We build welding aids and sell them through dealers to fabrication shops. Dealers ask for a floor-standing welding positioner: a powered turntable that tilts the work, so that the welder can lay each seam flat.

1. The round table is 600 mm across. It carries 600 kg when level and 300 kg at any tilt, with the load's centre up to 150 mm above the table and 150 mm off its axis.
2. It tilts from level to upright in 30 s or less, and stays at any angle with the power off.
3. It turns endlessly both ways, adjustable at least from 0.25 to 1.5 rpm, with the rated load at any tilt.
4. Work 600 mm across must turn freely with the table upright. The level table is no more than 700 mm above the floor.
5. Welding current of 350 A at 60 % duty returns through the turning table without passing through its bearings.
6. Users clamp with M16 hexagon bolts (ISO 4017). Chucks centre in a 30 mm H8 hole.
7. The supply is 400 V three-phase through a red 16 A connector, at 1.1 kW. The phase order of customers' sockets can't be trusted.
8. Both motions, the turning speed and an emergency stop are worked from a hand control on at least 4 m of lead. Nothing may restart by itself after a stop or a power cut.
9. Floor space is 1.25 m wide by 1.05 m deep, loose cable apart. Mass is at most 350 kg. The machine must not tip under its rated load before it is anchored; the anchors are M10.
10. It works indoors among spatter and grinding dust. Dealers must be able to replace bearings, seals and switchgear with standard spares.
11. We plan 200 a year. Our machine shop has no gear-cutting machines, and its lathes don't swing 600 mm.

---

**What the load asks of each axis**

The table face lies 248 mm from the tilt axis in the layout below. A centred 300 kg load, upright, asks 300 × 9.81 × 0.398 = 1,170 N m. Table and cradle add an estimated 240 N m, which makes 1,410 N m. If the load also lies 150 mm off centre on the low side, its lever grows to √(398² + 150²) = 425 mm at about 69 degrees of tilt. The total is then about 1,480 N m, and I size for that.

Turning an upright table with the same offset asks 300 × 9.81 × 0.15 = 441 N m. The spindle's worst moment comes with the level table: 600 × 9.81 × 0.15 = 883 N m.

**Where the tilt axis goes**

A cradle that wraps round the table could put the face on the tilt axis and save most of the torque. Its cheeks would have to stand outside the 600 mm table, about 322 mm from the spindle instead of 150 mm. That adds 344 mm to a width of 1,090 mm and breaks the 1.25 m limit. So the cradle is 300 mm wide and sits under the table, and the tilt drive takes the larger moment.

The axis is 352 mm above the floor. The upright table's rim then clears the floor by 52 mm, and the level face is at 600 mm. Upright work can reach about 345 mm from the spindle before it meets the left leg.

**A frame that doesn't tip**

The tilted load's centre reaches 425 mm in front of the axis. The front feet reach 565 mm, so the load stays between the feet without anchors or ballast.

The legs are 40 × 80 × 5 mm tube. The right one takes the tilt moment as well as its share of the weight, together about 1.48 kN m. Over a section modulus of 20,000 mm³ that is 74 MPa in S235. Cross tubes of 60 × 60 mm join the legs.

The left trunnion runs in a UCP208 pillow block, which aligns itself. Shims under the right-hand reducer bring it into line, so the welded frame needs no machining.

**Tilting with a worm**

A toothed sector on the cradle would need a smaller gearbox, but it leaves open teeth in the spatter. I put an enclosed worm reducer directly on the right trunnion.

We can't cut gears, so worm and bronze rim are a bought matched set: 125 mm centres, module 5, 38:1. A bought 60:1 worm unit drives it, for 2,280:1 in all. A 0.37 kW motor gives 370 / 143.5 = 2.58 N m. At an estimated 27 % efficiency the axis needs 1,480 / (2,280 × 0.27) = 2.40 N m. The drive is rated at 1,550 N m, so the margin is 5 %. It depends on ground flanks and polyglycol oil.

The main worm alone holds only while friction exceeds about 0.08, and a load that sinks could crush someone. So the tilt motor has a spring-applied brake that closes when the power goes. Without any friction the load would put 1,480 / 2,280 = 0.65 N m on the motor, and the brake holds 4 N m. It makes the motor 50 mm longer, which still ends 2 mm below the level table's face. Its rectifier is fed from the motor's own terminals, so the brake needs no lead of its own.

The 50 mm drive trunnion sees 16 × 1,480,000 / (π × 50³) = 60 MPa of torsion in its plain section and more at the keyseat, so it is 42CrMo4. Four 10 mm dowels on a 36 mm radius carry the torque into the cheek at 10.3 kN each, or 131 MPa in shear.

Two roller switches, worked by an adjustable cam, end the travel. Behind them, two 16 mm pins on the wheel meet the ends of grooves in the outer cover, about three degrees past each limit.

**Turning the table**

1,370 rpm must come down to under 2 rpm. One 38:1 worm stage would leave 36 rpm, so a 20:1 unit goes ahead of a second bought set (100 mm centres, module 4). This gives 1.8 rpm at 50 Hz, and an inverter lowers it to 0.2 rpm. The motor needs 441 / (760 × 0.34) = 1.71 N m of its 2.58 N m.

This motor has no brake. Its main worm, too, holds only while friction exceeds about 0.08, and below that an offset load on a tilted table could swing round by itself. Holding must be tested with the rated load before release, and if the table creeps, this motor needs a brake as well.

The spindle runs in 30212 and 30210 taper roller bearings, back to back. At the upper bearing 883 N m gives 42 MPa in the 60 mm section. About three quarters of the moment is left at the step to 50 mm, which gives 54 MPa there, and more at the keyseat just below it.

**A plate that takes plain bolts**

T-slots for M16 need about 30 mm of depth, hence a plate of some 40 mm and 44 kg more mass. Instead, the 20 mm plate has three 18 mm through slots with a 24.5 mm recess underneath. A bolt head goes down a 28 mm entry hole and is held by its flats. The plate is plasma-cut from 25 mm stock and milled on both faces, since it doesn't fit our lathes. It is blackened, not painted, because current passes through it.

**Welding current past the bearings**

A copper ring is pressed on the spindle's head, 0.09 to 0.16 mm tight. Two 200 A brushes in insulated holders run on it, and their four 16 mm² braids end on an insulated M10 stud for the return lead. At 350 A and 60 % duty the effective current is 271 A, or 4.2 A/mm² in the braids. A sheet disc under the table keeps slag off the brushes. The holders open outward, so brushes can be changed with the table in place.

**Making it at 200 a year**

Gear housings and their large covers are sand-cast iron: the wheel chamber comes from a core, and seats, faces and holes are machined. Small caps are turned from iron bar. Frame and cradle are welded from sawn and laser-cut steel. The cradle's trunnion seats are bored after welding, so that both trunnions lie in line. The cabinet is folded 1.5 mm sheet.

**Control and cables**

The cabinet stands on two arms beside the left leg, within the machine's depth. The emergency stop drops the line contactor, and only a reset with the rotation switch off picks it up again. A phase relay keeps it out on a wrong phase order; otherwise the limit switches would cut the wrong direction.

The rotation motor's two leads leave the cradle on the tilt axis, so tilting bends them and doesn't pull them. The hand control has about 5 m of conduit.

**Assembly and service**

The rotation box is built first and bolted under the cradle. Trunnions, tilt reducer and pillow block follow, and the group is lowered onto the frame. Then come faceplate, switches and cabinet. Bearings, seals, motors and switchgear are catalogue items.

**Check against the brief**

1. Payload: not shown yet. The 5 % in hand on tilt torque rests on an estimated efficiency, and the tilt worm's flanks run at an estimated 410 MPa of 425 allowed. The gear maker must work out both for this set, and a rated-load test must confirm both. If either falls short, the tilt drive needs a larger motor or worm set.
2. Tilt time: met, 25 s. Holding: met by calculation, with a 4 N m brake against 0.65 N m at most; to be tested with the rated load.
3. Speed: 0.2 to 1.8 rpm covers the range. Full torque at the lowest speed is to be tested, and so is holding an offset load with the power off, since this axis has no brake.
4. Upright work: met, about 690 mm. Table height: met, 600 mm.
5. Welding return: rated at 400 A; heating to be tested. It bypasses the bearings, as brush holders and return stud are insulated from the cradle.
6. Bolts: met, 24 mm heads in a 24.5 mm recess. Centring hole: met, 30 mm H8, with 12 mm of depth free above the spindle's spigot.
7. Connector: met, a 16 A, 400 V inlet with three poles and earth. Phase order: a wrong one can do no harm, but the machine won't start until two phases are swapped. Power: estimated at 1.1 kW with both motors loaded, so it must be measured; if it comes out higher, the two motions must be interlocked.
8. Hand control: met, with about 5 m of lead. Restart: the circuit prevents it; to be tested on each machine.
9. Floor space: met, 1.09 × 0.91 m. Mass: estimated at 290 kg, to be weighed. Tipping: met, with the load's centre at 425 mm and the feet at 565 mm. Anchors: met, 12 mm holes for M10.
10. Standard spares: met. Dust: filters and a door gasket are fitted; to be tested. The main breaker's cutout in the cabinet front is still open round its edge and needs a sealed flap.
11. Shop limits: met.

The worm centres can't be adjusted. Rotation backlash of 0.1 mm at the wheel is 0.4 mm at the table's edge, and it will grow with wear. Upright work can be little larger than the table.

design.py (build123d, millimetres) builds the pieces and their assembly, and ends with product, the parts list, where each made piece names the folder of its shop programs. Its other words: bodies: what moves as one, the first standing still; joins: how the copies of a body hold; joints: a tree, each at 0 in the pose drawn; couples: gears, screws, belts and cables; followers: pushed along until they touch; cables: drawn only; order: each copy with the way it comes from, and how far; show: about six seconds of the product at work; carries: the load of its use; yearly: how many are made in a year; spec: the ratings, loads, sizes and flows of such a product; drives: what moves each axis; tools: tool points with their payload; tolerances: datums, sizes and fits that matter, by piece. Part 1 of 4:

FILE: design.py
"""Two-axis welding positioner: 600 mm faceplate, 600 kg level, 300 kg tilted."""
import math
from functools import cache
from types import SimpleNamespace as Sizes

from build123d import *


# ---------------------------------------------------------------- main sizes
TILT_Z = 352  # tilt axis over the floor
TILT_RANGE = 90
CRADLE_X = -15  # spindle, from the middle of the frame
DRAFT = 1.2  # sand castings, from the parting
STOCK = 2.5  # machining stock on castings
CAST_FILLET = 2
SLIP = 0.02  # shafts in keyed hubs and pilots, h6 in H7
FIT = 0.02  # pressed bearing rings on ground seats, and dowels in holes reamed under size
PILOT, WIDE_PILOT = 0.05, 0.12  # spigots of covers and wheel rims, f7 or e7 in H8: small ones, and from about 90 across
LEAD_IN = 0.8  # chamfer on seats and shoulders
EDGE_BREAK, DEBURR = 0.5, 0.3  # cut edges that a hand meets: chamfered by the machine, and brushed or filed
SHIM = 0.5  # chosen at assembly to set the play of taper roller bearings, and to centre each wheel on its worm
O_RING = Sizes(cord=2.5, deep=2, low=-4.65, high=-1.5)  # nitrile, in the spigot of each gearbox cover, squeezed 20 %
DOWEL = Sizes(d=10, length=22)  # hardened, ISO 8734
PITCH = {3: 0.5, 4: 0.7, 5: 0.8, 6: 1, 8: 1.25, 10: 1.5, 12: 1.75, 14: 2, 16: 2}
CLEAR = {4: 4.5, 5: 5.5, 6: 6.6, 8: 9, 10: 11, 12: 13.5, 16: 17.5}
SINK = {5: 10, 6: 11, 8: 14, 10: 18}  # counterbores for cap screws
FINE = 1.5  # pitch of oil plugs, glands and the spindle nut
CENTRE_HOLE = 5  # depth of the 60 degree centres in shaft ends
TAPS = Sizes(  # blind threads: size and depth
    tilt_cover=(10, 20), foot=(12, 26), eye_bolt=(12, 20), vent=(8, 14), end_bolt=(16, 30), cam=(6, 16), front_cover=(6, 12),
    cradle=(12, 22), rotation_cover=(8, 16), spindle_cap=(5, 12), lead_clip=(5, 11), faceplate=(10, 19), slag_guard=(4, 8), holder_cap=(4, 12))


def square(x, y=None):
    """The four corners of a centred hole pattern."""
    return [(a * x, b * (y or x)) for a, b in ((1, 1), (-1, 1), (-1, -1), (1, -1))]


def polar(radius, angle):
    return radius * math.cos(math.radians(angle)), radius * math.sin(math.radians(angle))


def circle(radius, count, start=0):
    return [polar(radius, start + 360 * k / count) for k in range(count)]


def steps(z, *runs):
    """Corners (diameter, z) of a stepped shaft or bore that starts at z; each run is (diameter, z at its end)."""
    corners = []
    for d, end in runs:
        corners += [(d, z), (d, end)]
        z = end
    return corners


def turned(outside, bore=(), edge=LEAD_IN):
    """Closed half section (radius, z) of a turned piece, with its outer corners chamfered."""
    bore = bore or [(0, outside[0][1]), (0, outside[-1][1])]
    corners = [Vector(d / 2, z) for d, z in dict.fromkeys([*outside, *reversed(bore)])]
    points = []
    for before, at, after in zip(corners[-1:] + corners, corners, corners[1:] + corners[:1]):
        back, on = before - at, after - at
        if at.X > 0 and on.normalized().cross(back.normalized()).Z > 0.95:
            size = min(edge, math.floor(4 * min(back.length, on.length)) / 10)
            points += [at + back.normalized() * size, at + on.normalized() * size]
        else:
            points.append(at)
    return [(p.X, p.Y) for p in points]


# ---------------------------------------------------------------- frame
LEG_X, LEG_FRONT, LEG_LENGTH = 260, -541, 870
LEG = Sizes(w=40, h=80, wall=5, r=6)  # wall thicknesses of all tubes
CROSS = Sizes(w=60, h=60, wall=5, r=6)
UPRIGHT = Sizes(w=40, h=160, wall=5, r=6)
ARM = Sizes(w=30, h=30, wall=3, r=3.5)
BRACE = Sizes(w=30, h=20, wall=2, r=3)
LIFT_HOLE, LIFT_AT = 40, 74
CROSS_Y, CROSS_LENGTH = (-130, 299), 2 * LEG_X - LEG.w
CAP_T, CAP_INSET = 4, 1
FOOT, FOOT_T, FOOT_X, FOOT_Y = 100, 10, LEG_X + 10, (-515, 295)
ANCHOR_HOLE, ANCHOR_AT = 12, 32
LEG_TOP = FOOT_T + LEG.h
BLOCK = Sizes(height=49.2, length=184, width=54, bolts=137, foot=18, bore=40, ring=49.2, short=19, rim=51.8)  # UCP208
BEARING_PLATE = Sizes(w=60, length=190, t=15)
BLOCK_Z = TILT_Z - BLOCK.height
UPRIGHT_LENGTH = BLOCK_Z - BEARING_PLATE.t - LEG_TOP
SEAT = Sizes(length=135, w=50, t=32, y=88)
SEAT_SHIM = Sizes(length=118, w=42, t=3)  # cut from 2 to 4 thick, and chosen to bring the reducer in line with the pillow block
ARM_Y, ARM_LENGTH, ARM_HOLES = (-88, 120), 390, (250, 365)
RIVET_NUT = Sizes(d=8, hole=11, body=10.9, head=12, length=17, thread=8, neck=9)  # sunk flush in the arms: the cabinet is screwed down from inside
POST = Sizes(t=15, length=LEG.h - ARM.h)
BRACE_LENGTH, BRACE_ANGLE = 200, 7

# ---------------------------------------------------------------- bought bearings, seals and keys
B30206 = Sizes(name="30206", d=30, od=62, t=17.25, b=16, c=14, roller=7.5, n=16, cone=13.86, lean=11.93, apex=-100.1, s=111.3, grams=(76, 154))
B30207 = Sizes(name="30207", d=35, od=72, t=18.25, b=17, c=15, roller=8.7, n=17, cone=13.86, lean=11.93, apex=-117.4, s=129.4, grams=(106, 214))
B30210 = Sizes(name="30210", d=50, od=90, t=21.75, b=20, c=17, roller=9.4, n=20, cone=16, lean=14.12, apex=-128, s=143.5, grams=(178, 362))
B30212 = Sizes(name="30212", d=60, od=110, t=23.75, b=22, c=19, roller=11.8, n=19, cone=14.93, lean=13.13, apex=-170.2, s=187.2, grams=(290, 590))
B30214 = Sizes(name="30214", d=70, od=125, t=26.25, b=24, c=21, roller=12.9, n=20, cone=16, lean=14.14, apex=-179.9, s=199.5, grams=(412, 838))
WHEEL_SEAL, SPINDLE_SEAL = Sizes(d=70, od=90, w=10, grams=55), Sizes(d=90, od=110, w=12, grams=83)
GREASE_RING = Sizes(bore=30.1, d=60, t=0.3, flat=44, dish=1)  # Nilos 30206 AV at the rotation worm's rear bearing, which rises out of the oil as the table tilts
TRUNNION_KEY = Sizes(b=14, h=9, length=125, shaft=5.5, hub=3.8)  # DIN 6885
SPINDLE_KEY = Sizes(b=14, h=9, length=56, shaft=5.5, hub=3.8)
MOTOR = Sizes(flange=105, bolts=85, spigot=70, d=14, shaft=30, over=138, length=213, cowl=78, box=94, box_top=112, box_at=-92, gland_at=88, glands=30)  # IEC 71 B14
BRAKE = Sizes(d=84, t=50)  # spring-applied, between the tilt motor's rear shield and its fan: it makes that motor longer by t

# ---------------------------------------------------------------- worm stages: matched sets of a ground worm and a throated bronze rim
TEETH, PRESSURE = 38, 20
DEDENDUM, RIM_CREST = 1.2, 1.3  # in modules from the pitch line: the roots, and the rim's outside on each side of its throat
PIN_VENT = 5  # under each dowel of a rim: it lets the air out, and a punch in
PIN_SLOT = Sizes(float=1, play=0.03)  # the spigot alone centres a rim, and its dowels only drive it: each stands in a radial slot, so much longer and wider
PIN_POSITION = 0.05  # of the dowels' holes in a core, and of the slots in its rim, to the spigot
# the backlash comes off the wheel's teeth only, and takes up the play of the spigots
TILT = Sizes(
    module=5, centres=125, backlash=0.2, face=44, rim_bore=130, rim_screw=10, rim_circle=77, pin=Sizes(d=16, length=60, deep=32), pins=2,
    worm=70, thread=45, neck=44, bearing=B30207, front=75, rear=75, ring_seat=0, tail=200, key_at=175,
    seal=Sizes(d=30, od=47, w=7, grams=16), key=Sizes(b=8, h=7, length=40, shaft=4, hub=3.3),
    front_face=122, rear_face=122, screw=8, screws=square(32), tapped=18, adapter=150, adapter_t=24, sunk=10, grams=(3540, 5880),
    unit=Sizes(ratio=60, centres=70, material="cast iron", hand=1, width=100, half=75, back=105, reach=108, wheel=55, hub=45, bore=28, pilot=70, bolt=8, bolts=square(56, 36), bolt_length=110, grams=(8200, 2300, 600)))
ROTATION = Sizes(
    module=4, centres=100, backlash=0.1, face=36, rim_bore=100, rim_screw=8, rim_circle=60, pin=Sizes(**vars(DOWEL), deep=11), pins=1,
    worm=56, thread=36, neck=38, bearing=B30206, front=62, rear=100, ring_seat=GREASE_RING.t, tail=205, key_at=184,
    seal=Sizes(d=25, od=40, w=7, grams=12), key=Sizes(b=6, h=6, length=32, shaft=3.5, hub=2.8),
    front_face=98, rear_face=128, screw=6, screws=square(27), tapped=14, adapter=100, adapter_t=22, sunk=8, grams=(2250, 3340),
    unit=Sizes(ratio=20, centres=40, material="aluminium", hand=-1, width=80, half=46, back=50, reach=76, wheel=28, hub=30, bore=18, pilot=56, bolt=6, bolts=square(38, 18), bolt_length=90, grams=(1600, 550, 200)))


def lead(stage):
    return math.pi * stage.module


def pitch_radius(stage):
    return TEETH * stage.module / 2


def half_groove(stage, r):
    """Half the width of the worm's groove at the radius r."""
    return lead(stage) / 4 + (r - stage.worm / 2 + stage.module) * math.tan(math.radians(PRESSURE))


def rim_screws(stage):
    return circle(stage.rim_circle, 6, 30)


def rim_pins(stage):
    """The dowels that carry the torque from the rim to its core; each is pressed into the core, and lies under a tooth."""
    return circle(stage.rim_circle, stage.pins, 180)


def o_ring_groove(bore):
    return O_RING.low, O_RING.high, bore - 2 * O_RING.deep


def worm_section(s):
    front_seat, rear_seat, seal_seat = worm_journals(s)
    front = steps(front_seat[2], front_seat[:2], (s.neck, -s.thread))
    thread = [(s.worm - 2 * s.module, -s.thread), (s.worm, 2 - s.thread), (s.worm, s.thread - 2), (s.worm - 2 * s.module, s.thread)]
    return turned(front + thread + steps(s.thread, (s.neck, s.rear - s.ring_seat), rear_seat[::2], seal_seat[::2], (s.unit.bore - SLIP, s.tail)))


def worm_journals(s):
    """The ground rounds of a worm: diameter, the end at its shoulder, and the free end."""
    wide = s.bearing.t + 0.75
    return [(s.bearing.d + FIT, -s.front, -s.front - wide), (s.bearing.d + FIT, s.rear, s.rear + wide), (s.seal.d, s.rear + wide, s.rear_face + s.adapter_t - 2)]


def worm_reliefs(s):
    """Grooves that let the grinding wheel run out at each shoulder."""
    return [(*sorted((root, root + math.copysign(2, end - root))), round(d - 0.6, 1)) for d, root, end in worm_journals(s)]


def cap_section(s, outside, thick):
    tip = s.front + s.bearing.t + SHIM - s.front_face
    return turned(steps(tip, (s.bearing.od - PILOT, 0), (outside, thick)), steps(tip, (s.bearing.od - 10, tip + 6), (0, thick)))


def seal_floor(s):
    return s.adapter_t - 15


def adapter_section(s):
    tip = s.rear + s.bearing.t - s.rear_face
    bore = steps(tip, (s.bearing.od - 10, tip + 5), (s.seal.d + 6, seal_floor(s)), (s.seal.od, s.adapter_t - 4), (s.unit.pilot, s.adapter_t))
    return turned(steps(tip, (s.bearing.od - PILOT, 0), (s.adapter, s.adapter_t)), bore)


# ---------------------------------------------------------------- tilt reducer: x fore and aft, y up, z along the trunnion
CASE = Sizes(half=112, side=56, top=151, foot=LEG_TOP + SEAT.t + SEAT_SHIM.t - TILT_Z, foot_top=-152, foot_side=62, pad=58, mouth=206, room=104, wall_in=44, boss=54, bevel=10)
RIBS = Sizes(out=121, rows=(49, 19, -11, -41), t=8, spine=7, head=83, diamond=23)
FOOT_SCREWS, TOP_HOLES = square(90, 46), square(98, 38)
TOP_SLOT = Sizes(length=120, w=11, deep=5, z=-40)
TOP_POCKET = Sizes(length=170, low=116, inner=(22, 6), outer=(48, 8))  # height and depth: the outer one runs out through the top, between two ears
FOOT_POCKET = Sizes(length=130, y=-192, high=48, deep=8, rib=8)  # a rib halves the inner one
POCKET_DRAFT = 10
VENT_Y, AIR_WAY = 123, 58
GAUGE = Sizes(d=20, y=RIBS.rows[2], wall=18)  # sight glass in the rear diamond: the oil stands 50 over the foot of the wheel's bearings
DRAIN = Sizes(d=12, y=-198, face=52, wall=16)
COVER = Sizes(d=220, lug=14, screws=square(83), t=12, boss=124, high=26, ring=21, back=4, seal_floor=20)
STOP = Sizes(past=3, groove=TILT.pin.d + 1, deep=14)  # hard stop: the wheel's two pins run in grooves of the outer cover, and meet their ends together
WORM_CAP = Sizes(d=100, t=16, base=4, hub=66, arm=16, lug=10.5, ring=(27, 32), ring_deep=1.5, sunk=8.5, blank=114)
TILT_COVER_SECTION = turned(
    steps(-COVER.ring, (CASE.mouth - 6, -8), (CASE.mouth - WIDE_PILOT, 0), (COVER.d, COVER.t)) + [(186, COVER.t), (178, 15), (COVER.boss, 16), (COVER.boss, COVER.high)],
    steps(-COVER.ring, (B30214.od - FIT, COVER.back + SHIM), (112, 9), (WHEEL_SEAL.od, COVER.seal_floor), (WHEEL_SEAL.d + 4, COVER.high)))
WHEEL_SHOULDER = CASE.pad + COVER.back - B30214.t
CORE_IN, CORE_OUT, CORE_FLANGE = -103, CASE.pad + COVER.high, TILT.face / 2 + 12
CORE_FLANGE_D = 192  # passes the worm's crests
SHAFT = 50  # trunnions and spindle in their hubs
END_WASHER = Sizes(d=59, t=14, at=CORE_OUT - 21)  # sunk in the hub
TILT_CORE_SECTION = turned(
    steps(CORE_IN, (B30214.d + FIT, -WHEEL_SHOULDER), (82, -TILT.face / 2), (TILT.rim_bore - WIDE_PILOT, TILT.face / 2), (CORE_FLANGE_D, CORE_FLANGE), (82, WHEEL_SHOULDER), (B30214.d + FIT, CORE_OUT)),
    steps(CORE_IN, (SHAFT, END_WASHER.at), (END_WASHER.d + 1, CORE_OUT)))
END_WASHER_SECTION = turned(steps(0, (END_WASHER.d, END_WASHER.t)), steps(0, (CLEAR[16], END_WASHER.t)))

# ---------------------------------------------------------------- cradle: origin where the two axes cross
CRADLE = Sizes(half=150, deep=117, plate=12, under=191, low=63, nose=52, pilot=140)
CRADLE_TOP = CRADLE.under + CRADLE.plate
CRADLE_RIB = Sizes(h=30, t=10, length=2 * (CRADLE.half - CRADLE.plate), y=(-105, 112))
FRONT_T, FRONT_Z = 3, (CRADLE.low + CRADLE_TOP) / 2
FRONT_SCREWS = square(CRADLE.half - CRADLE.plate / 2, 50)
RATING = Sizes(w=160, h=120, t=1, y=-9, rivets=square(74, 54), hole=4.2)
FLANGE = Sizes(d=88, t=10, spigot=22, screws=circle(36, 4, 30) + circle(36, 4, 60), dowels=circle(36, 4))  # four dowels carry the tilt torque, on the driven side only
FLANGE_SEAT = Sizes(d=92, deep=1)  # faced after welding with the bore, so that both trunnions lie in line
CHEEK_TOOLING = [(85, side * 70) for side in (1, -1)]  # holes that bolt the cradle to its welding jig and its boring fixture
TRUNNION_X = CRADLE.half - FLANGE_SEAT.deep
DRIVE_SHOULDER = 58  # the end bolt draws the wheel's hub against it
TRUNNION_ROOT = steps(-FLANGE.spigot, (SHAFT - SLIP, 0), (FLANGE.d, FLANGE.t))
DRIVE_REACH, IDLE_REACH = LEG_X - CRADLE_X - TRUNNION_X, LEG_X + CRADLE_X - TRUNNION_X  # from each seat to the middle of its leg
DRIVE_END, IDLE_END, DRIVE_KEY_AT = DRIVE_REACH + END_WASHER.at - 2, IDLE_REACH + 21, DRIVE_REACH - 15
DRIVE_TRUNNION_SECTION = turned(TRUNNION_ROOT + steps(FLANGE.t, (DRIVE_SHOULDER, DRIVE_REACH + CORE_IN), (SHAFT - SLIP, DRIVE_END)))
IDLE_TRUNNION_SECTION = turned(TRUNNION_ROOT + steps(FLANGE.t, (50, IDLE_REACH + BLOCK.short - BLOCK.ring), (BLOCK.bore - SLIP, IDLE_END)))

# ---------------------------------------------------------------- limit cam and switches
CAM = Sizes(d=130, t=6, hub=32, hub_length=27, screws=circle(9, 2), dog_circle=52)
DOG = Sizes(d=20, t=12, throw=2)  # screwed on off centre: turning a dog moves its limit by 3 degrees either way
CAM_HUB_SECTION = turned(steps(0, (CAM.hub, CAM.hub_length)), edge=0.5)
DOG_SECTION = turned(steps(0, (DOG.d, DOG.t)), edge=0.5)
SWITCH = Sizes(w=42, long=60, high=58, top=268, gap=2, pivot=(10, 9), arm=27, roller=9, trip=3, press=5, screws=((16, -12), (46, -48)), gland=-30,
               seam=54, lid_screws=((40, 10), (40, -10)))

# ---------------------------------------------------------------- rotation box under the cradle's top
BOX = Sizes(r=94, post=14, screws=square(70), bottom=80, mid=123, roof=156, barrel=36, mouth=168, room=85)
TOP_BEARING_Z, LOWER_BEARING_Z = 188 - B30212.t, 78
SPINDLE_SHIM = Sizes(bore=B30212.d + 0.2, d=75, at=TOP_BEARING_Z + B30212.t)  # DIN 988, under the spindle's shoulder: it sets the wheel level with its worm
PILOT_R = (CRADLE.pilot - WIDE_PILOT) / 2
BOX_COVER = Sizes(t=12, spigot=7, lug=13, hub=116, high=30, plugs=circle(72, 2, 90), screws=circle(50.5, 4, 45), clips=((-62, -36), (62, -36)))
BOX_COVER_SECTION = turned(steps(-BOX_COVER.spigot, (BOX.mouth - WIDE_PILOT, 0), (2 * BOX.r, BOX_COVER.t), (BOX_COVER.hub, BOX_COVER.high)),
                           steps(-BOX_COVER.spigot, (80, BOX.bottom - LOWER_BEARING_Z), (B30210.od - FIT, BOX_COVER.high)))
SPINDLE_CAP_T = 6  # its spigot stays 5 under the cup of the 30210, clear of the cage
SPINDLE_CAP_SECTION = turned(steps(-6, (B30210.od - WIDE_PILOT, 0), (112, SPINDLE_CAP_T), (84, 19)), steps(-6, (78, 15), (0, 19)), 0.5)
HUB_LOW, HUB_HIGH = -31, 29
ROTATION_CORE_SECTION = turned(steps(HUB_LOW, (76, -ROTATION.face / 2), (ROTATION.rim_bore - WIDE_PILOT, ROTATION.face / 2), (138, HUB_HIGH)), steps(HUB_LOW, (SHAFT, HUB_HIGH)))
TABLE = Sizes(d=600, t=20, edge=1, under=228, pilot=30, screws=circle(30, 6, 30), sunk=11, dowel=(52, 0), dowel_in=14, slot=18, slot_from=84, slot_to=245, entry=28, rings=(200, 300, 400, 500), ring=0.6)
RECESS = Sizes(w=24.5, deep=10.5)  # under each slot: the head of an ISO 4017 bolt M16 goes down the entry hole, and is held here by its flats
SLAG_GUARD = Sizes(d=400, bore=150, screws=circle(180, 6, 30))  # floors the slots over the cradle, and keeps bolts, slag and fingers off the brush gear
TABLE_TURN = -2 * 360 / TEETH
RING = Sizes(bore=130, d=146, low=207, high=TABLE.under - 0.5, grip=0.09)  # it ends short of the faceplate, which seats on the spindle alone
SPINDLE = Sizes(end=41, relief=(57, 60.15, 47.6), clip=(BOX.mid + HUB_LOW - 2.15, BOX.mid + HUB_LOW, 47), key_at=BOX.mid - 1, tab=6, tab_deep=2.5, tab_to=57)
TAB_SLOT = Sizes(b=SPINDLE.tab, length=2 * (SPINDLE.tab_to - SPINDLE.end) + 2 * SPINDLE.tab, shaft=SPINDLE.tab_deep)
SPINDLE_SECTION = turned(steps(
    SPINDLE.end, (SHAFT + FIT, BOX.mid + HUB_HIGH), (B30212.d + FIT, SPINDLE_SHIM.at + SHIM), (72, 190), (SPINDLE_SEAL.d, RING.low - 2), (136, RING.low),
    (RING.bore + RING.grip, TABLE.under), (TABLE.pilot - SLIP, TABLE.under + 8)))
RING_SECTION = turned(steps(RING.low, (RING.d, RING.high)), steps(RING.low, (RING.bore, RING.high)))
BRUSH = Sizes(w=40, h=14, back=103, seat=5, leads=(14, -14), lead=7)
HOLDER = Sizes(front=77, back=127, half=28, ear=43, ear_t=6, high=16.5, play=0.3, screws=((102, 35), (102, -35)), bush=9)
HOLDER_CAP = Sizes(w=60, t=5, seat=2, screws=circle(24, 2))  # comes off outward under the faceplate, and spring and brush follow it
INSULATOR_T = 5
BRUSH_SPRING = Sizes(d=10, wire=1.1, coils=9, free=44, fitted=HOLDER.back + HOLDER_CAP.seat - BRUSH.back + BRUSH.seat)
BRAID_CLIPS = [(side * 122, 92) for side in (1, -1)]  # they hold the brushes' leads clear of the cradle's edge
RETURN_X = 10  # terminal for the welding set's return lead, on the rear rib

# ---------------------------------------------------------------- cabinet
SHEET, EARS, CONDUIT_HOLE = 1.5, 1.2, 25.3
CABINET = Sizes(w=250, deep=400, high=520, lip=20, x=-555, y=15)
CABINET_Z = LEG_TOP + CABINET.high / 2
BREAKER = Sizes(at=(8, 41), w=54, high=80, deep=48, nose=45, out=20, screws=38)
INLET = Sizes(at=(57, -176), flange=76, hole=52, screws=square(31))
SIGN = Sizes(at=(6, 117), side=82)
FAN = Sizes(at=(-20, 185), side=80, deep=25, screws=square(35.75))
LOUVRE = Sizes(length=60, w=5, pitch=9, count=7, low=(-20, -190))
CABINET_BOLTS = [(-LEG_X - LEG.w / 2 - along - CABINET.x, y - CABINET.y) for y in ARM_Y for along in ARM_HOLES]
GLANDS = [(85, -160), (55, -160), (55, -15), (55, 35), (55, 67)]
CONDUIT_AT, EARTH_AT = (-45, 5), (-20, 150)
DOOR = Sizes(w=378, high=498, deep=8, gap=1, lock=(-158, 0), hinges=(170, -170), swing=30)
DOOR_PEG = Sizes(at=(150, 233), length=16)  # 4 under the roof's lip: the door lifts off its hinges only once it is swung open
GASKET = Sizes(w=8, t=10)  # squeezed by a quarter
FILTER = Sizes(side=90, t=10, mat=63, mat_t=5, sunk=4)
CLINCH = Sizes(d=7.9, high=2, shank=5.4, sunk=0.9)  # self-clinching nut M4
PANEL = Sizes(w=340, high=460, t=2, stand=15, bosses=square(155, 215), rail=245, rail_x=37.5, rows=(160, 0, -160), unit_x=-128)
RAIL_SCREWS = [(PANEL.rail_x + side * 110, row) for row in PANEL.rows for side in (-1, 1)]
INVERTER_SCREWS, TRANSFORMER_SCREWS = square(28, 74), square(28, 42)
PANEL_SCREWS = RAIL_SCREWS + [(PANEL.unit_x + x, row + y) for row, holes in zip(PANEL.rows, (TRANSFORMER_SCREWS, INVERTER_SCREWS)) for x, y in holes]
BRACKET_W, BRACKET_EAR, BRACKET_INSIDE = 40, 19, BREAKER.w / 2 + SHEET

# ---------------------------------------------------------------- pendant
STANDOFF = 55
PENDANT = Sizes(w=130, long=190, high=STANDOFF + SHEET, t=2, x=-520, y=45, feet=10, posts=square(57, 87), entry=26)
TOGGLES = [(-34, -62), (0, -62), (34, -62)]  # rotation, which stays on; tilt and reset, which spring back
KNOB_AT, STOP_AT, DISPLAY_AT, DISPLAY_CUT = (-30, -8), (28, -8), (0, 55), (68, 33)
COAT_ROOM = 0.2  # the powder runs into the panel's holes
GUARD = Sizes(d=6, bend=9, points=[(0, -82, 8), (17, -82, 8), (34, -82, 58), (12, -62, 92), (12, 62, 92), (34, 82, 58), (17, 82, 8), (0, 82, 8)])

UP = (Align.CENTER, Align.CENTER, Align.MIN)
DOWN = (Align.CENTER, Align.CENTER, Align.MAX)
CUT = Mode.SUBTRACT
X, Y, Z = Vector(1, 0, 0), Vector(0, 1, 0), Vector(0, 0, 1)


# ================================================================ features
def facing(origin, z, x=None):
    """A place whose z axis, and x axis if given, point the ways named."""
    return Plane(origin, x_dir=x, z_dir=z).location


def spots(points, z=0, way=1):
    """Places on the level z that face up (1) or down (-1)."""
    return [facing((x, y, z), (0, 0, way), (1, 0, 0)) for x, y in points]


def half_section(points):
    with BuildSketch(Plane.XZ) as half:
        Polygon(*points, align=None)
    return half.sketch


def drill(d, depth):
    """A hole down from each current location."""
    Cylinder(d / 2, depth, align=DOWN, mode=CUT)


def seat(d, depth):
    """A bore with a lead-in, down from each current location."""
    drill(d, depth)
    Cone(d / 2, d / 2 + LEAD_IN, LEAD_IN, align=DOWN, mode=CUT)


def tap(d, depth):
    """A blind thread down from each current location, with its tap drill running on."""
    drill(d, depth)
    drill(d - PITCH[d], depth + 2 * PITCH[d])


def counterbore(d, sunk, depth):
    drill(SINK[d], sunk)
    drill(CLEAR[d], depth)


def face_at(part, place):
    """The largest flat face of a part that lies in the plane of a place."""
    plane = Plane(place)
    return part.faces().filter_by(plane).filter_by(lambda face: abs(plane.to_local_coords(face.center()).Z) < 0.01).sort_by(SortBy.AREA)[-1]


def groove(low, high, d):
    """A groove round the z axis, down to the diameter d."""
    revolve(half_section([(d / 2, low), (d / 2 + 5, low), (d / 2 + 5, high), (d / 2, high)]), Axis.Z, mode=CUT)


def keyseat(key, shaft, z):
    """The sketch of a key's seat on the +x side of a shaft, at its floor."""
    with BuildSketch(Plane((shaft / 2 - key.shaft, 0, z), x_dir=(0, 0, 1), z_dir=(1, 0, 0))) as floor:
        SlotOverall(key.length, key.b)
    return floor.sketch


def keyway(key, bore, length):
    """A broached keyway on the +x side of a bore."""
    Box(bore / 2 + key.hub, key.b, 2 * length, align=(Align.MIN, Align.CENTER, Align.CENTER), mode=CUT)


def lugged(d, lug, points, blend=8):
    """A round flange with a lug at each screw."""
    with BuildSketch() as outline:
        Circle(d / 2)
        with Locations(*points):
            Circle(lug)
        fillet([v for v in outline.vertices() if abs(v.Y) > lug and abs(math.hypot(v.X, v.Y) - d / 2) < 0.01], blend)
    return outline.sketch


def hexagon(across, height):
    with BuildPart() as prism:
        with BuildSketch():
            RegularPolygon(across / 2, 6, major_radius=False)
        extrude(amount=height)
    return prism.part


def tube(size, length):
    with BuildPart() as stock:
        with BuildSketch():
            RectangleRounded(size.w, size.h, size.r)
            RectangleRounded(size.w - 2 * size.wall, size.h - 2 * size.wall, size.r - size.wall, mode=CUT)
        extrude(amount=length)
    return stock.part


def plain_turned(section):
    with BuildPart() as piece:
        revolve(half_section(section), Axis.Z)
    return piece.part


def flange(span, leg, ears=0):
    """A sheet flange that leaves its web at x = 0 and turns up; its leg runs on by ears past the bend."""
    with BuildPart() as bent:
        with BuildSketch(Plane.XZ):
            with Locations((0, 2 * SHEET)):
                Circle(2 * SHEET)
                Circle(SHEET, mode=CUT)
            Rectangle(2 * SHEET, 2 * SHEET, align=Align.MIN, mode=Mode.INTERSECT)
        extrude(amount=span / 2, both=True)
        with Locations((1.5 * SHEET, 0, 2 * SHEET)):
            Box(SHEET, span + 2 * ears, leg - 2 * SHEET, align=UP)
    return bent.part


def channel(w, length, span, leg):
    with BuildPart() as sheet:
        Box(w - 4 * SHEET, length, SHEET, align=UP)
        with PolarLocations(w / 2 - 2 * SHEET, 2):
            add(flange(span, leg))
    return sheet.part


def tray(w, length, leg):
    with BuildPart() as sheet:
        Box(w - 4 * SHEET, length - 4 * SHEET, SHEET, align=UP)
        with PolarLocations(w / 2 - 2 * SHEET, 2):
            add(flange(length - 4 * SHEET, leg, EARS))
        with PolarLocations(length / 2 - 2 * SHEET, 2, 90):
            add(flange(w - 4 * SHEET, leg, EARS))
    return sheet.part


# ================================================================ frame
LIFT_MOUTHS = [facing((side * LEG.w / 2, 0, LIFT_AT), X * side) for side in (1, -1)]


def make_long_tube():
    with BuildPart() as leg:
        add(tube(LEG, LEG_LENGTH))
        chamfer([edge for end in leg.faces().filter_by(Plane.XY) for edge in end.outer_wire().edges()], DEBURR)
        with Locations(*LIFT_MOUTHS):  # for a lifting bar
            CounterSinkHole(LIFT_HOLE / 2, LIFT_HOLE / 2 + EDGE_BREAK, LEG.wall, counter_sink_angle=90)
    return leg.part


def make_cross_tube():
    return tube(CROSS, CROSS_LENGTH)


def make_end_cap():
    with BuildPart() as cap:
        with BuildSketch():
            RectangleRounded(LEG.w - 2 * CAP_INSET, LEG.h - 2 * CAP_INSET, LEG.r - CAP_INSET)
        extrude(amount=CAP_T)
    return cap.part


def make_foot_plate():
    with BuildPart() as foot:
        with BuildSketch():
            RectangleRounded(FOOT, FOOT, 3)
            with Locations((ANCHOR_AT, ANCHOR_AT)):
                Circle(ANCHOR_HOLE / 2, mode=CUT)
        extrude(amount=FOOT_T)
    return foot.part


SWITCH_HOLES = [(side * (SWITCH.gap + y), SWITCH.top + z - LEG_TOP) for side in (1, -1) for y, z in SWITCH.screws]


def make_upright():
    with BuildPart() as upright:
        add(tube(UPRIGHT, UPRIGHT_LENGTH))
        with Locations(*[facing((-UPRIGHT.w / 2, y, z), (-1, 0, 0)) for y, z in SWITCH_HOLES]):
            drill(5, UPRIGHT.wall)  # M5 for the limit switches
    return upright.part


BLOCK_SCREWS = circle(BLOCK.bolts / 2, 2, 90)


def make_bearing_plate():
    with BuildPart() as plate:
        Box(BEARING_PLATE.w, BEARING_PLATE.length, BEARING_PLATE.t, align=DOWN)
        with Locations(*BLOCK_SCREWS):
            drill(14, BEARING_PLATE.t)  # M14 for a UCP208 pillow block
    return plate.part


SEAT_HOLES = [(z, x - SEAT.y) for x, z in FOOT_SCREWS if x > 0]


def seat_plate(size):
    with BuildPart() as bar:
        Box(size.length, size.w, size.t, align=DOWN)
        with Locations(*SEAT_HOLES):
            drill(CLEAR[12], size.t)
    return bar.part


def make_seat_bar():
    return seat_plate(SEAT)


def make_seat_shim():
    return seat_plate(SEAT_SHIM)


def make_cabinet_arm():
    with BuildPart() as arm:
        add(tube(ARM, ARM_LENGTH))
        chamfer(face_at(arm.part, Pos(0, 0, ARM_LENGTH)).edges(), DEBURR)  # the open end
        with Locations(*[facing((0, ARM.h / 2, z), (0, 1, 0)) for z in ARM_HOLES]):
            CounterSinkHole(RIVET_NUT.hole / 2, RIVET_NUT.head / 2, ARM.wall, counter_sink_angle=90)
    return arm.part


def make_arm_brace():
    with BuildPart() as brace:
        with Locations((0, 0, -BRACE.h)):
            add(tube(BRACE, BRACE_LENGTH + BRACE.h))
        split(bisect_by=Plane.XY.rotated((BRACE_ANGLE, 0, 0)))
    return brace.part


def make_brace_post():
    with BuildPart() as post:
        Box(POST.t, ARM.w, POST.length, align=UP)
    return post.part


# ================================================================ worm stages
def adapter(s):
    with BuildPart() as piece:
        revolve(half_section(adapter_section(s)), Axis.Z)
        groove(*o_ring_groove(s.bearing.od))
        with Locations(*spots(s.screws, s.adapter_t)):
            counterbore(s.screw, s.sunk, s.adapter_t)
        with Locations(*spots(s.unit.bolts, s.adapter_t)):
            drill(s.unit.bolt, s.adapter_t)  # tapped for the first stage
    return piece.part


def make_tilt_adapter():
    return adapter(TILT)


def make_rotation_adapter():
    return adapter(ROTATION)


# ================================================================ tilt reducer
def roots(part, keep=lambda at: True):
    """The sharp inside corners of a part whose middles keep accepts."""
    normals = {}
    for face in part.faces():
        for edge in face.edges():
            normals.setdefault(edge, []).append(face.normal_at(edge @ 0.5))
    sharp = {edge: sides[0] - sides[-1] for edge, sides in normals.items() if sides[0].dot(sides[-1]) < 0.9 and keep(edge @ 0.5)}
    return [edge for edge, across in sharp.items() if part.is_inside(edge @ 0.5 + across.normalized() * 0.3)]


def drawn(outline, high, taper=DRAFT):
    """An outline that rises from z = 0 with draft."""
    with BuildPart() as prism:
        extrude(outline, high, taper=taper)
    return prism.part


def drafted_block(half, low, high, side, edge=0, corner=6):
    """A block that draws from the parting z = 0 both ways."""
    with BuildPart() as block:
        with BuildSketch():
            with Locations((0, (low + high) / 2)):
                RectangleRounded(2 * half, high - low, corner)
        extrude(amount=side, taper=DRAFT)
        if edge:
            fillet(block.edges().group_by(Axis.Z)[-1], edge)
        mirror(about=Plane.XY)
    return block.part


def side_pocket(length, high, deep):
    with BuildPart() as pocket:
        with BuildSketch():
            RectangleRounded(length, high, 8)
        extrude(amount=deep, taper=POCKET_DRAFT)
        fillet(pocket.edges().group_by(Axis.Z)[-1], CAST_FILLET)
    return pocket.part


def rib_pattern():
    """Head, ribs, spine and diamond of the reducer's two narrow faces."""
    reach = CASE.side + 4
    thin = reach * math.tan(math.radians(DRAFT))
    with BuildSketch(Plane.ZY) as ribs:
        Polygon((-reach, RIBS.head + thin), (0, RIBS.head), (reach, RIBS.head + thin), (reach, CASE.top + 10), (-reach, CASE.top + 10), align=None)
        for y in RIBS.rows:
            edge = RIBS.t / 2
            Polygon((-reach, y - edge + thin), (0, y - edge), (reach, y - edge + thin), (reach, y + edge - thin), (0, y + edge), (-reach, y + edge - thin), align=None)
        with Locations((0, 5)):
            Rectangle(2 * RIBS.spine, 2 * RIBS.head + 10)
        with Locations((0, RIBS.rows[2])):
            RegularPolygon(RIBS.diamond + 3, 4)
        fillet([v for v in ribs.vertices() if abs(abs(v.X) - RIBS.spine) < 0.01 and v.Y > RIBS.rows[-1] - RIBS.t and abs(v.Y - RIBS.rows[2]) > RIBS.diamond + 4], 3)
    return ribs.sketch


def pad_outline():
    """The raised seat of a tilt cover."""
    return lugged(COVER.d, COVER.lug + 1, COVER.screws)


@cache
def tilt_casting():
    """The outside of the tilt housing as it leaves the sand."""
    with BuildPart() as ribs:
        extrude(rib_pattern(), RIBS.out + 5, both=True)
        add(drafted_block(RIBS.out, -TILT.centres, CASE.top + STOCK + 0.5, CASE.side, 3), mode=Mode.INTERSECT)
    with BuildPart() as bosses:
        with Locations(facing((0, -TILT.centres, 0), (1, 0, 0))):
            Cylinder(CASE.boss, 2 * TILT.front_face + 10)
        add(drafted_block(TILT.front_face + STOCK + 0.5, CASE.foot, 0, CASE.side), mode=Mode.INTERSECT)
    pad = drawn(pad_outline(), CASE.pad + STOCK - CASE.side + 2)
    with BuildPart() as casting:
        add(drafted_block(CASE.half, CASE.foot + 20, RIBS.head + 20, CASE.side))
        add(drafted_block(CASE.half, CASE.foot - STOCK - 0.5, CASE.foot_top, CASE.foot_side, 3))
        add(ribs.part)
        add(bosses.part)
        fillet(roots(casting.part, lambda at: abs(at.X) > CASE.half - 2 and abs(at.Z) < CASE.side - 0.1 and at.Y > CASE.boss - TILT.centres + 1), CAST_FILLET)
        with BuildSketch(Plane.ZY):
            with Locations((-CASE.side - 2, CASE.top + 2)):
                RegularPolygon(CASE.bevel + 4, 4)
        extrude(amount=RIBS.out, both=True, mode=CUT)  # bevel along the inner edge of the top
        for side, (high, deep), count in ((1, TOP_POCKET.outer, 1), (-1, TOP_POCKET.inner, 2)):
            with Locations(*spots([(0, 0)], side * (CASE.side - 2), side)):
                add(pad)
            with Locations(*spots([(0, TOP_POCKET.low + high / 2)], side * CASE.side, -side)):
                add(side_pocket(TOP_POCKET.length, high, deep), mode=CUT)
            apart = (FOOT_POCKET.length + FOOT_POCKET.rib) / count
            with Locations(*spots([(0, FOOT_POCKET.y)], side * CASE.foot_side, -side)):
                with GridLocations(apart, 0, count, 1):
                    add(side_pocket(apart - FOOT_POCKET.rib, FOOT_POCKET.high, FOOT_POCKET.deep), mode=CUT)
    return casting.part


@cache
def tilt_room():
    # what the core keeps open: wheel chamber, air space, sump and worm tunnel
    with BuildPart() as sump:
        with BuildSketch():
            with Locations((0, (CASE.top + CASE.foot) / 2)):
                RectangleRounded(128, CASE.top - CASE.foot - 28, 20)
        extrude(amount=CASE.wall_in - 3, both=True)
        fillet(sump.edges().group_by(Axis.Z)[0] + sump.edges().group_by(Axis.Z)[-1], CAST_FILLET)
    with BuildPart() as room:
        Cylinder(CASE.room, 2 * CASE.wall_in)
        Cylinder(CASE.mouth / 2 - STOCK, 2 * (CASE.pad + STOCK))
        add(sump.part)
        with Locations(facing((0, -TILT.centres, 0), (1, 0, 0))):
            Cylinder(TILT.worm / 2 + 5, 2 * TILT.front - 6)
            Cylinder(TILT.bearing.od / 2 - STOCK, 2 * (TILT.front_face + STOCK + 0.5))
    return room.part


def tilt_ends():
    """The two faces that close the worm's tunnel."""
    return [facing((side * TILT.front_face, -TILT.centres, 0), (side, 0, 0), (0, 1, 0)) for side in (-1, 1)]


TOP_FACE, FOOT_FACE = facing((0, CASE.top, 0), Y, X), facing((0, CASE.foot, 0), -Y, X)
VENT_FACE = facing((2 - RIBS.out, VENT_Y, 0), -X, Y)
GAUGE_FACE, DRAIN_FACE = facing((RIBS.out - 2, GAUGE.y, 0), X, Y), Pos(0, DRAIN.y, DRAIN.face)


def top_slot():
    with BuildSketch(Plane(TOP_FACE)) as slot:
        with Locations((0, -TOP_SLOT.z)):
            SlotOverall(TOP_SLOT.length, TOP_SLOT.w)
    return slot.sketch


def top_notch():
    """Where the outer pocket runs out through the top; the outline goes on as far again into the air."""
    deep = TOP_POCKET.outer[1]
    with BuildSketch(Plane(TOP_FACE)) as notch:
        with Locations((0, -CASE.side)):
            Trapezoid(TOP_POCKET.length + 2 * deep * math.tan(math.radians(POCKET_DRAFT)), 2 * deep, 90 - POCKET_DRAFT)
        fillet(notch.vertices(), CAST_FILLET)
    return notch.sketch


def make_tilt_housing():
    with BuildPart() as housing:
        add(tilt_casting())
        add(tilt_room(), mode=CUT)
        with Locations((0, (CASE.top + CASE.foot) / 2)):
            Box(2 * TILT.front_face, CASE.top - CASE.foot, 200, mode=Mode.INTERSECT)  # top, foot and both ends are faced
        for side in (1, -1):
            with Locations(*spots([(0, 0)], side * CASE.pad, side)):
                Cylinder(COVER.d / 2 + 25, 2 * STOCK, align=UP, mode=CUT)
                seat(CASE.mouth, CASE.pad - CASE.wall_in)
                with Locations(*COVER.screws):
                    tap(*TAPS.tilt_cover)
        with Locations(*tilt_ends()):
            seat(TILT.bearing.od, TILT.front_face - TILT.front + 4)
            with Locations(*TILT.screws):
                tap(TILT.screw, TILT.tapped)
        with Locations(FOOT_FACE):
            with Locations(*FOOT_SCREWS):
                tap(*TAPS.foot)
        with Locations(TOP_FACE):
            drill(16, 16)  # M16 x 1.5 filler
            with Locations(*TOP_HOLES):
                tap(*TAPS.eye_bolt)
        extrude(top_slot(), -TOP_SLOT.deep, mode=CUT)
        with Locations(VENT_FACE):
            Cylinder(7, 3, align=UP, mode=CUT)
            tap(*TAPS.vent)
            drill(TAPS.vent[0] - PITCH[TAPS.vent[0]], AIR_WAY)  # on into the air space over the wheel
        for face, hole in ((GAUGE_FACE, GAUGE), (DRAIN_FACE, DRAIN)):
            with Locations(face):
                Cylinder(hole.d / 2 + 5, 3, align=UP, mode=CUT)
                drill(hole.d, hole.wall)  # fine thread
        faced = [*tilt_ends(), *[spots([(0, 0)], side * CASE.pad, side)[0] for side in (1, -1)]]
        chamfer([edge for place in faced for edge in face_at(housing.part, place).outer_wire().edges()], EDGE_BREAK)
        for mouth in (top_slot(), top_notch()):
            extrude(mouth.face().moved(Pos(0, -EDGE_BREAK)), 2 * EDGE_BREAK, taper=-45, mode=CUT)
        with Locations(*on(TOP_FACE, TOP_HOLES)):
            CounterSinkHole(TAPS.eye_bolt[0] / 2, TAPS.eye_bolt[0] / 2 + EDGE_BREAK, 1, counter_sink_angle=90)
    return housing.part


def stop_grooves():
    with BuildSketch() as track:
        with BuildLine(mode=Mode.PRIVATE) as arc:
            CenterArc((0, 0), TILT.rim_circle, -STOP.past, TILT_RANGE + 2 * STOP.past)
        with PolarLocations(0, TILT.pins):
            SlotArc(arc.edge(), STOP.groove)
    return track.sketch


def make_tilt_cover():
    with BuildPart() as cover:
        with BuildSketch():
            add(lugged(COVER.d + 1, COVER.lug, COVER.screws))
            Circle(COVER.d / 2 - 5, mode=CUT)
        extrude(amount=COVER.t)
        revolve(half_section(TILT_COVER_SECTION), Axis.Z)
        groove(*o_ring_groove(CASE.mouth))
        with Locations(*spots(COVER.screws, COVER.t)):
            drill(CLEAR[10], COVER.t)
        extrude(Plane.XY.offset(-COVER.ring) * stop_grooves(), STOP.deep, dir=(0, 0, 1), mode=CUT)
    return cover.part


def worm_cap_star():
    """The raised hub of the worm cap with its four arms."""
    with BuildSketch() as star:
        Circle(WORM_CAP.hub / 2)
        for turn in (45, -45):
            Rectangle(2 * math.hypot(*TILT.screws[0]), WORM_CAP.arm, rotation=turn)
        with Locations(*TILT.screws):
            Circle(WORM_CAP.lug)
        offset(amount=3.2)
        offset(amount=-3.2)
    return star.sketch


def worm_cap_outline():
    return lugged(WORM_CAP.d, WORM_CAP.lug, TILT.screws, 5.5)


def make_tilt_worm_cap():
    with BuildPart() as cap:
        revolve(half_section(cap_section(TILT, WORM_CAP.d - 10, WORM_CAP.base)), Axis.Z)
        groove(*o_ring_groove(TILT.bearing.od))
        extrude(worm_cap_outline(), WORM_CAP.base, dir=(0, 0, 1))
        extrude(Plane.XY.offset(WORM_CAP.base) * worm_cap_star(), WORM_CAP.t - WORM_CAP.base, dir=(0, 0, 1))
        with Locations(*spots(TILT.screws, WORM_CAP.t)):
            counterbore(TILT.screw, WORM_CAP.sunk, WORM_CAP.t)
        with BuildSketch(Plane.XY.offset(WORM_CAP.t)):
            Circle(WORM_CAP.ring[1] / 2)
            Circle(WORM_CAP.ring[0] / 2, mode=CUT)
        extrude(amount=-WORM_CAP.ring_deep, mode=CUT)
    return cap.part


def make_tilt_wheel_core():
    with BuildPart() as core:
        revolve(half_section(TILT_CORE_SECTION), Axis.Z)
        keyway(TRUNNION_KEY, SHAFT, -CORE_IN)
        with Locations(*spots(rim_screws(TILT), CORE_FLANGE)):
            drill(TILT.rim_screw, CORE_FLANGE - TILT.face / 2)
        with Locations(*spots(rim_pins(TILT), CORE_FLANGE)):
            drill(TILT.pin.d - FIT, CORE_FLANGE - TILT.face / 2)
    return core.part


def make_end_washer():
    return plain_turned(END_WASHER_SECTION)


# ================================================================ cradle
def trunnion(section):
    with BuildPart() as shaft:
        revolve(half_section(section), Axis.Z)
        with Locations(*spots(FLANGE.screws, FLANGE.t)):
            drill(CLEAR[8], FLANGE.t)
    return shaft.part


def make_drive_trunnion():
    with BuildPart() as shaft:
        add(trunnion(DRIVE_TRUNNION_SECTION))
        with Locations(*spots(FLANGE.dowels, FLANGE.t)):
            drill(DOWEL.d - FIT, FLANGE.t)  # reamed with the cheek, once the flange is screwed to it
        extrude(keyseat(TRUNNION_KEY, SHAFT, DRIVE_KEY_AT), TRUNNION_KEY.h, mode=CUT)
        with Locations((0, 0, DRIVE_END)):
            tap(*TAPS.end_bolt)
    return shaft.part


def make_idle_trunnion():
    with BuildPart() as shaft:
        add(trunnion(IDLE_TRUNNION_SECTION))
        with Locations(*spots(CAM.screws, IDLE_END)):
            tap(*TAPS.cam)
    return shaft.part


def cheek_outline():
    """x runs up the cheek, y fore and aft."""
    with BuildSketch() as outline:
        with BuildLine():
            rise = math.degrees(math.atan2(CRADLE.deep, CRADLE.low) + math.acos(CRADLE.nose / math.hypot(CRADLE.low, CRADLE.deep)))
            ends = polar(CRADLE.nose, rise), polar(CRADLE.nose, -rise)
            Polyline(ends[1], (CRADLE.low, -CRADLE.deep), (CRADLE.under, -CRADLE.deep), (CRADLE.under, CRADLE.deep), (CRADLE.low, CRADLE.deep), ends[0])
            ThreePointArc(ends[0], (-CRADLE.nose, 0), ends[1])
        make_face()
        with Locations(*CHEEK_TOOLING):
            Circle(CLEAR[8] / 2, mode=CUT)
    return outline.sketch


CHEEK_SEAT = Pos(0, 0, CRADLE.plate - FLANGE_SEAT.deep)


def cheek_screws(front):
    """The front cover's screws, in the edge at -y (-1) or +y (1)."""
    return [facing((FRONT_Z + side * FRONT_SCREWS[0][1], front * CRADLE.deep, CRADLE.plate / 2), Y * front) for side in (1, -1)]


def cheek(front):
    """Its +z face lies outside the cradle."""
    with BuildPart() as plate:
        extrude(cheek_outline(), CRADLE.plate, dir=(0, 0, 1))
        with Locations(CHEEK_SEAT):
            Cylinder(FLANGE_SEAT.d / 2, FLANGE_SEAT.deep, align=UP, mode=CUT)
            seat(SHAFT, CRADLE.plate)
            with Locations(*FLANGE.screws):
                drill(8, CRADLE.plate)
        with Locations(*cheek_screws(front)):
            tap(*TAPS.front_cover)
    return plate.part


def make_cheek():
    return cheek(-1)


def make_drive_cheek():
    with BuildPart() as plate:
        add(cheek(1))
        with Locations(*on(CHEEK_SEAT, FLANGE.dowels)):
            drill(DOWEL.d - FIT, CRADLE.plate)
    return plate.part


HOLDER_SCREWS = [(side * x, y) for side in (1, -1) for x, y in HOLDER.screws]


def make_cradle_top():
    with BuildPart() as top:
        Box(2 * CRADLE.half, 2 * CRADLE.deep, CRADLE.plate, align=DOWN)
        drill(CRADLE.pilot, CRADLE.plate)
        with Locations(*BOX.screws):
            drill(CLEAR[12], CRADLE.plate)
        with Locations(*HOLDER_SCREWS):
            drill(6, CRADLE.plate)
        with Locations(*BRAID_CLIPS):
            drill(5, CRADLE.plate)
    return top.part


def make_cradle_rib():
    with BuildPart() as rib:
        Box(CRADLE_RIB.length, CRADLE_RIB.h, CRADLE_RIB.t)
        with Locations((RETURN_X, 0, CRADLE_RIB.t / 2)):
            drill(8, CRADLE_RIB.t)  # M8 for the return terminal
    return rib.part


def make_front_cover():
    with BuildPart() as cover:
        with BuildSketch():
            RectangleRounded(2 * CRADLE.half, CRADLE_TOP - CRADLE.low, 1)
            with Locations(*FRONT_SCREWS):
                Circle(CLEAR[6] / 2, mode=CUT)
            with Locations(*[(x, y + RATING.y) for x, y in RATING.rivets]):
                Circle(RATING.hole / 2, mode=CUT)
        extrude(amount=FRONT_T)
    return cover.part


def make_rating_plate():
    with BuildPart() as plate:
        with BuildSketch():
            RectangleRounded(RATING.w, RATING.h, 2)
            with Locations(*RATING.rivets):
                Circle(RATING.hole / 2, mode=CUT)
        extrude(amount=RATING.t)
        chamfer(face_at(plate.part, Pos(0, 0, RATING.t)).outer_wire().edges(), DEBURR)
    return plate.part


# ================================================================ limit cam
def lever_angle(radius):
    """How far a switch's lever stands above level when its roller lies at that radius from the tilt axis."""
    y, z = SWITCH.gap + SWITCH.pivot[0], SWITCH.top + SWITCH.pivot[1] - TILT_Z
    reach = math.hypot(y, z)
    return math.degrees(math.atan2(-z, -y) - math.acos((reach**2 + SWITCH.arm**2 - radius**2) / (2 * reach * SWITCH.arm)))


CREST = CAM.dog_circle + DOG.d / 2 + SWITCH.roller
TRIP = CREST - SWITCH.press + SWITCH.trip  # at each limit the roller is on its dog's flank, with 2 mm of travel to spare
LEVER_PRESSED, LEVER_TRIPPED, LEVER_FREE = lever_angle(CREST), lever_angle(TRIP), lever_angle(CREST - SWITCH.press)

ROLLER_Y, ROLLER_Z = (a + b for a, b in zip(polar(SWITCH.arm, LEVER_TRIPPED), (SWITCH.gap + SWITCH.pivot[0], SWITCH.top + SWITCH.pivot[1] - TILT_Z)))
ROLLER_ANGLE = math.degrees(math.atan2(ROLLER_Y, -ROLLER_Z))
DOG_LAG = math.degrees(math.acos((TRIP**2 + CAM.dog_circle**2 - (DOG.d / 2 + SWITCH.roller) ** 2) / (2 * TRIP * CAM.dog_circle)))
DOG_ANGLES = (ROLLER_ANGLE + DOG_LAG, -ROLLER_ANGLE - DOG_LAG - TILT_RANGE)  # from straight down: level, and upright
DOG_PLACES = [Rot(0, 0, angle) * Pos(CAM.dog_circle, 0) for angle in DOG_ANGLES]
DOG_SCREWS = [tuple((place * Pos(0, DOG.throw)).position)[:2] for place in DOG_PLACES]


def make_cam_hub():
    with BuildPart() as hub:
        revolve(half_section(CAM_HUB_SECTION), Axis.Z)
        with Locations(*spots(CAM.screws, CAM.hub_length)):
            drill(CLEAR[6], CAM.hub_length)
    return hub.part


def make_cam_disc():
    with BuildPart() as disc:
        Cylinder(CAM.d / 2, CAM.t, align=DOWN)
        with Locations(*CAM.screws):
            drill(CLEAR[6], CAM.t)
        with Locations(*DOG_SCREWS):
            drill(CLEAR[5], CAM.t)
    return disc.part


def make_cam_dog():
    with BuildPart() as dog:
        revolve(half_section(DOG_SECTION), Axis.Z)
        with Locations((0, DOG.throw, DOG.t)):
            drill(5, DOG.t)  # M5
    return dog.part


# ================================================================ rotation box
@cache
def rotation_casting():
    """The outside of the rotation housing as it leaves the sand; it parts on the worm's axis."""
    outline = lugged(2 * BOX.r, BOX.post, BOX.screws)
    with BuildPart() as casting:
        for way, end in ((1, CRADLE.under), (-1, BOX.bottom)):
            with Locations(*spots([(0, 0)], BOX.mid, way)):
                add(drawn(outline, abs(end - BOX.mid) + STOCK))
        with Locations((ROTATION.centres, 0, BOX.mid)):
            add(drafted_block(BOX.barrel, -ROTATION.front_face - STOCK - 0.5, ROTATION.rear_face + STOCK + 0.5, BOX.barrel, corner=2))
        with BuildSketch(Plane.XY.offset(CRADLE.under + STOCK)):
            Circle(CRADLE.pilot / 2 + STOCK)
        extrude(amount=CRADLE.plate, taper=DRAFT)
        fillet(roots(casting.part), CAST_FILLET + 1)
    return casting.part


@cache
def rotation_room():
    # what the core keeps open
    with BuildPart() as room:
        revolve(half_section(turned(steps(BOX.bottom - STOCK, (BOX.mouth - 2 * STOCK, BOX.bottom + 8), (2 * BOX.room, BOX.roof), (100 - 2 * STOCK, TOP_BEARING_Z + STOCK),
                                          (B30212.od - 2 * STOCK, CRADLE_TOP + STOCK)), edge=0.4)), Axis.Z)
        with Locations(facing((ROTATION.centres, 0, BOX.mid), (0, 1, 0))):
            with Locations((0, 0, (ROTATION.rear - ROTATION.front) / 2)):
                Cylinder(ROTATION.bearing.od / 2 + 0.5, ROTATION.front + ROTATION.rear - 6)
            with Locations((0, 0, (ROTATION.rear_face - ROTATION.front_face) / 2)):
                Cylinder(ROTATION.bearing.od / 2 - STOCK, ROTATION.front_face + ROTATION.rear_face + 2 * STOCK + 1)
    return room.part


def rotation_ends():
    return [facing((ROTATION.centres, y, BOX.mid), (0, side, 0), (1, 0, 0)) for side, y in ((-1, -ROTATION.front_face), (1, ROTATION.rear_face))]


def make_rotation_housing():
    with BuildPart() as housing:
        add(rotation_casting())
        add(rotation_room(), mode=CUT)
        with Locations((0, (ROTATION.rear_face - ROTATION.front_face) / 2, BOX.bottom)):
            Box(300, ROTATION.front_face + ROTATION.rear_face, CRADLE_TOP - BOX.bottom, align=UP, mode=Mode.INTERSECT)
        revolve(half_section([(PILOT_R, CRADLE.under), (150, CRADLE.under), (150, CRADLE_TOP), (PILOT_R - LEAD_IN, CRADLE_TOP), (PILOT_R, CRADLE_TOP - LEAD_IN)]), Axis.Z, mode=CUT)
        with Locations((0, 0, CRADLE_TOP)):
            seat(B30212.od - FIT, CRADLE_TOP - TOP_BEARING_Z)
            drill(100, CRADLE_TOP - BOX.roof + 1)
        with Locations(*spots(BOX.screws, CRADLE.under)):
            tap(*TAPS.cradle)
        with Locations(*spots([(0, 0)], BOX.bottom, -1)):
            seat(BOX.mouth, 9)
            with Locations(*BOX.screws):
                tap(*TAPS.rotation_cover)
        for end, face, shoulder in zip(rotation_ends(), (ROTATION.front_face, ROTATION.rear_face), (ROTATION.front, ROTATION.rear)):
            with Locations(end):
                seat(ROTATION.bearing.od, face - shoulder + 4)
                with Locations(*ROTATION.screws):
                    tap(ROTATION.screw, ROTATION.tapped)
    return housing.part


def make_rotation_cover():
    with BuildPart() as cover:
        with BuildSketch():
            add(lugged(2 * BOX.r + 1, BOX_COVER.lug, BOX.screws))
            Circle(BOX.r - 5, mode=CUT)
        extrude(amount=BOX_COVER.t)
        revolve(half_section(BOX_COVER_SECTION), Axis.Z)
        groove(*o_ring_groove(BOX.mouth))
        with Locations(*spots(BOX.screws, BOX_COVER.t)):
            drill(CLEAR[8], BOX_COVER.t)
        with Locations(*spots(BOX_COVER.plugs, BOX_COVER.t)):
            drill(12, BOX_COVER.t + BOX_COVER.spigot)  # M12 x 1.5: with the table upright one fills and one drains; the box is shut, and run half full
        with Locations(*spots(BOX_COVER.clips, BOX_COVER.t)):
            tap(*TAPS.lead_clip)
        with Locations(*spots(BOX_COVER.screws, BOX_COVER.high)):
            tap(*TAPS.spindle_cap)
    return cover.part


def make_spindle_cap():
    with BuildPart() as cap:
        revolve(half_section(SPINDLE_CAP_SECTION), Axis.Z)
        groove(*o_ring_groove(B30210.od))
        with Locations(*spots(BOX_COVER.screws, SPINDLE_CAP_T)):
            drill(CLEAR[5], SPINDLE_CAP_T)
    return cap.part


SQUARE_CAP = Sizes(side=70, t=8, corner=8, blank=95)


def make_rotation_worm_cap():
    with BuildPart() as cap:
        revolve(half_section(cap_section(ROTATION, SQUARE_CAP.side - 2, SQUARE_CAP.t)), Axis.Z)
        groove(*o_ring_groove(ROTATION.bearing.od))
        with BuildSketch():
            RectangleRounded(SQUARE_CAP.side, SQUARE_CAP.side, SQUARE_CAP.corner)
            with Locations(*ROTATION.screws):
                Circle(CLEAR[ROTATION.screw] / 2, mode=CUT)
        extrude(amount=SQUARE_CAP.t)
    return cap.part


def make_rotation_wheel_core():
    with BuildPart() as core:
        revolve(half_section(ROTATION_CORE_SECTION), Axis.Z)
        keyway(SPINDLE_KEY, SHAFT, -HUB_LOW)
        with Locations(*spots(rim_screws(ROTATION), HUB_HIGH)):
            drill(ROTATION.rim_screw, HUB_HIGH - ROTATION.face / 2)
        with Locations(*spots(rim_pins(ROTATION), HUB_HIGH)):
            drill(ROTATION.pin.d - FIT, HUB_HIGH - ROTATION.face / 2)
    return core.part


def make_spindle():
    with BuildPart() as spindle:
        revolve(half_section(SPINDLE_SECTION), Axis.Z)  # its lower end is threaded M50 x 1.5 for a KM10 nut
        groove(*SPINDLE.relief)
        groove(*SPINDLE.clip)
        extrude(keyseat(SPINDLE_KEY, SHAFT, SPINDLE.key_at), SPINDLE_KEY.h, mode=CUT)
        extrude(keyseat(TAB_SLOT, SHAFT, SPINDLE.end), 5, mode=CUT)
        with Locations(*spots(TABLE.screws, TABLE.under)):
            tap(*TAPS.faceplate)
        with Locations((*TABLE.dowel, TABLE.under)):
            drill(DOWEL.d - FIT, TABLE.dowel_in)
    return spindle.part


def table_slots(w):
    """Three radial slots, each ending in a round hole."""
    with BuildSketch() as slots:
        with PolarLocations((TABLE.slot_from + TABLE.slot_to) / 2, 3):
            SlotCenterToCenter(TABLE.slot_to - TABLE.slot_from, w)
        with PolarLocations(TABLE.slot_to, 3):
            Circle(TABLE.entry / 2)
    return slots.sketch


def make_faceplate():
    with BuildPart() as table:
        Cylinder(TABLE.d / 2, TABLE.t, align=UP)  # over the lathe's swing: both faces, the rim and the rings are milled
        chamfer(table.edges().filter_by(GeomType.CIRCLE), TABLE.edge)
        extrude(table_slots(TABLE.slot), TABLE.t, dir=(0, 0, 1), mode=CUT)
        extrude(table_slots(RECESS.w), RECESS.deep, dir=(0, 0, 1), mode=CUT)
        chamfer([edge for wire in face_at(table.part, Pos()).inner_wires() for edge in wire.edges()], EDGE_BREAK)
        with Locations(*spots([(0, 0)], 0, -1)):
            seat(TABLE.pilot, TABLE.t)  # 30 H8 centres the spindle below and a chuck above
        with Locations(*spots(TABLE.screws, TABLE.t)):
            counterbore(10, TABLE.sunk, TABLE.t)
        chamfer([edge for wire in face_at(table.part, Pos(0, 0, TABLE.t)).inner_wires() for edge in wire.edges()], EDGE_BREAK)
        for d in TABLE.rings:  # centring rings
            revolve(half_section([(d / 2 - TABLE.ring, TABLE.t), (d / 2, TABLE.t - TABLE.ring), (d / 2 + TABLE.ring, TABLE.t)]), Axis.Z, mode=CUT)
        with Locations(*spots([TABLE.dowel], 0, -1)):
            drill(DOWEL.d + 0.1, DOWEL.length - TABLE.dowel_in + 2)
        with Locations(*spots(SLAG_GUARD.screws, 0, -1)):
            tap(*TAPS.slag_guard)
    return table.part


def make_slag_guard():
    with BuildPart() as disc:
        with BuildSketch():
            Circle(SLAG_GUARD.d / 2)
            Circle(SLAG_GUARD.bore / 2, mode=CUT)
            with Locations(*SLAG_GUARD.screws):
                Circle(CLEAR[4] / 2, mode=CUT)
        extrude(amount=SHEET)
        chamfer(disc.edges().group_by(Axis.Z)[-1].sort_by(SortBy.LENGTH)[-2:], EDGE_BREAK)  # rim and bore, on the side away from the faceplate
    return disc.part


def make_collector_ring():
    return plain_turned(RING_SECTION)


HOLDER_BACK = facing((HOLDER.back, 0, BRUSH.h / 2), X, Y)  # on the spring's axis


def make_brush_holder():
    """A bridge over the brush, open at both ends."""
    length = HOLDER.back - HOLDER.front
    with BuildPart() as holder:
        with Locations((HOLDER.front + length / 2, 0)):
            Box(length, 2 * HOLDER.half, HOLDER.high, align=UP)
            Box(length, 2 * HOLDER.ear, HOLDER.ear_t, align=UP)
            Box(length, BRUSH.w + HOLDER.play, BRUSH.h + HOLDER.play, align=UP, mode=CUT)
        with Locations(*spots(HOLDER.screws, HOLDER.ear_t)):
            drill(HOLDER.bush, HOLDER.ear_t)
        with Locations(*on(HOLDER_BACK, HOLDER_CAP.screws)):
            tap(*TAPS.holder_cap)
    return holder.part
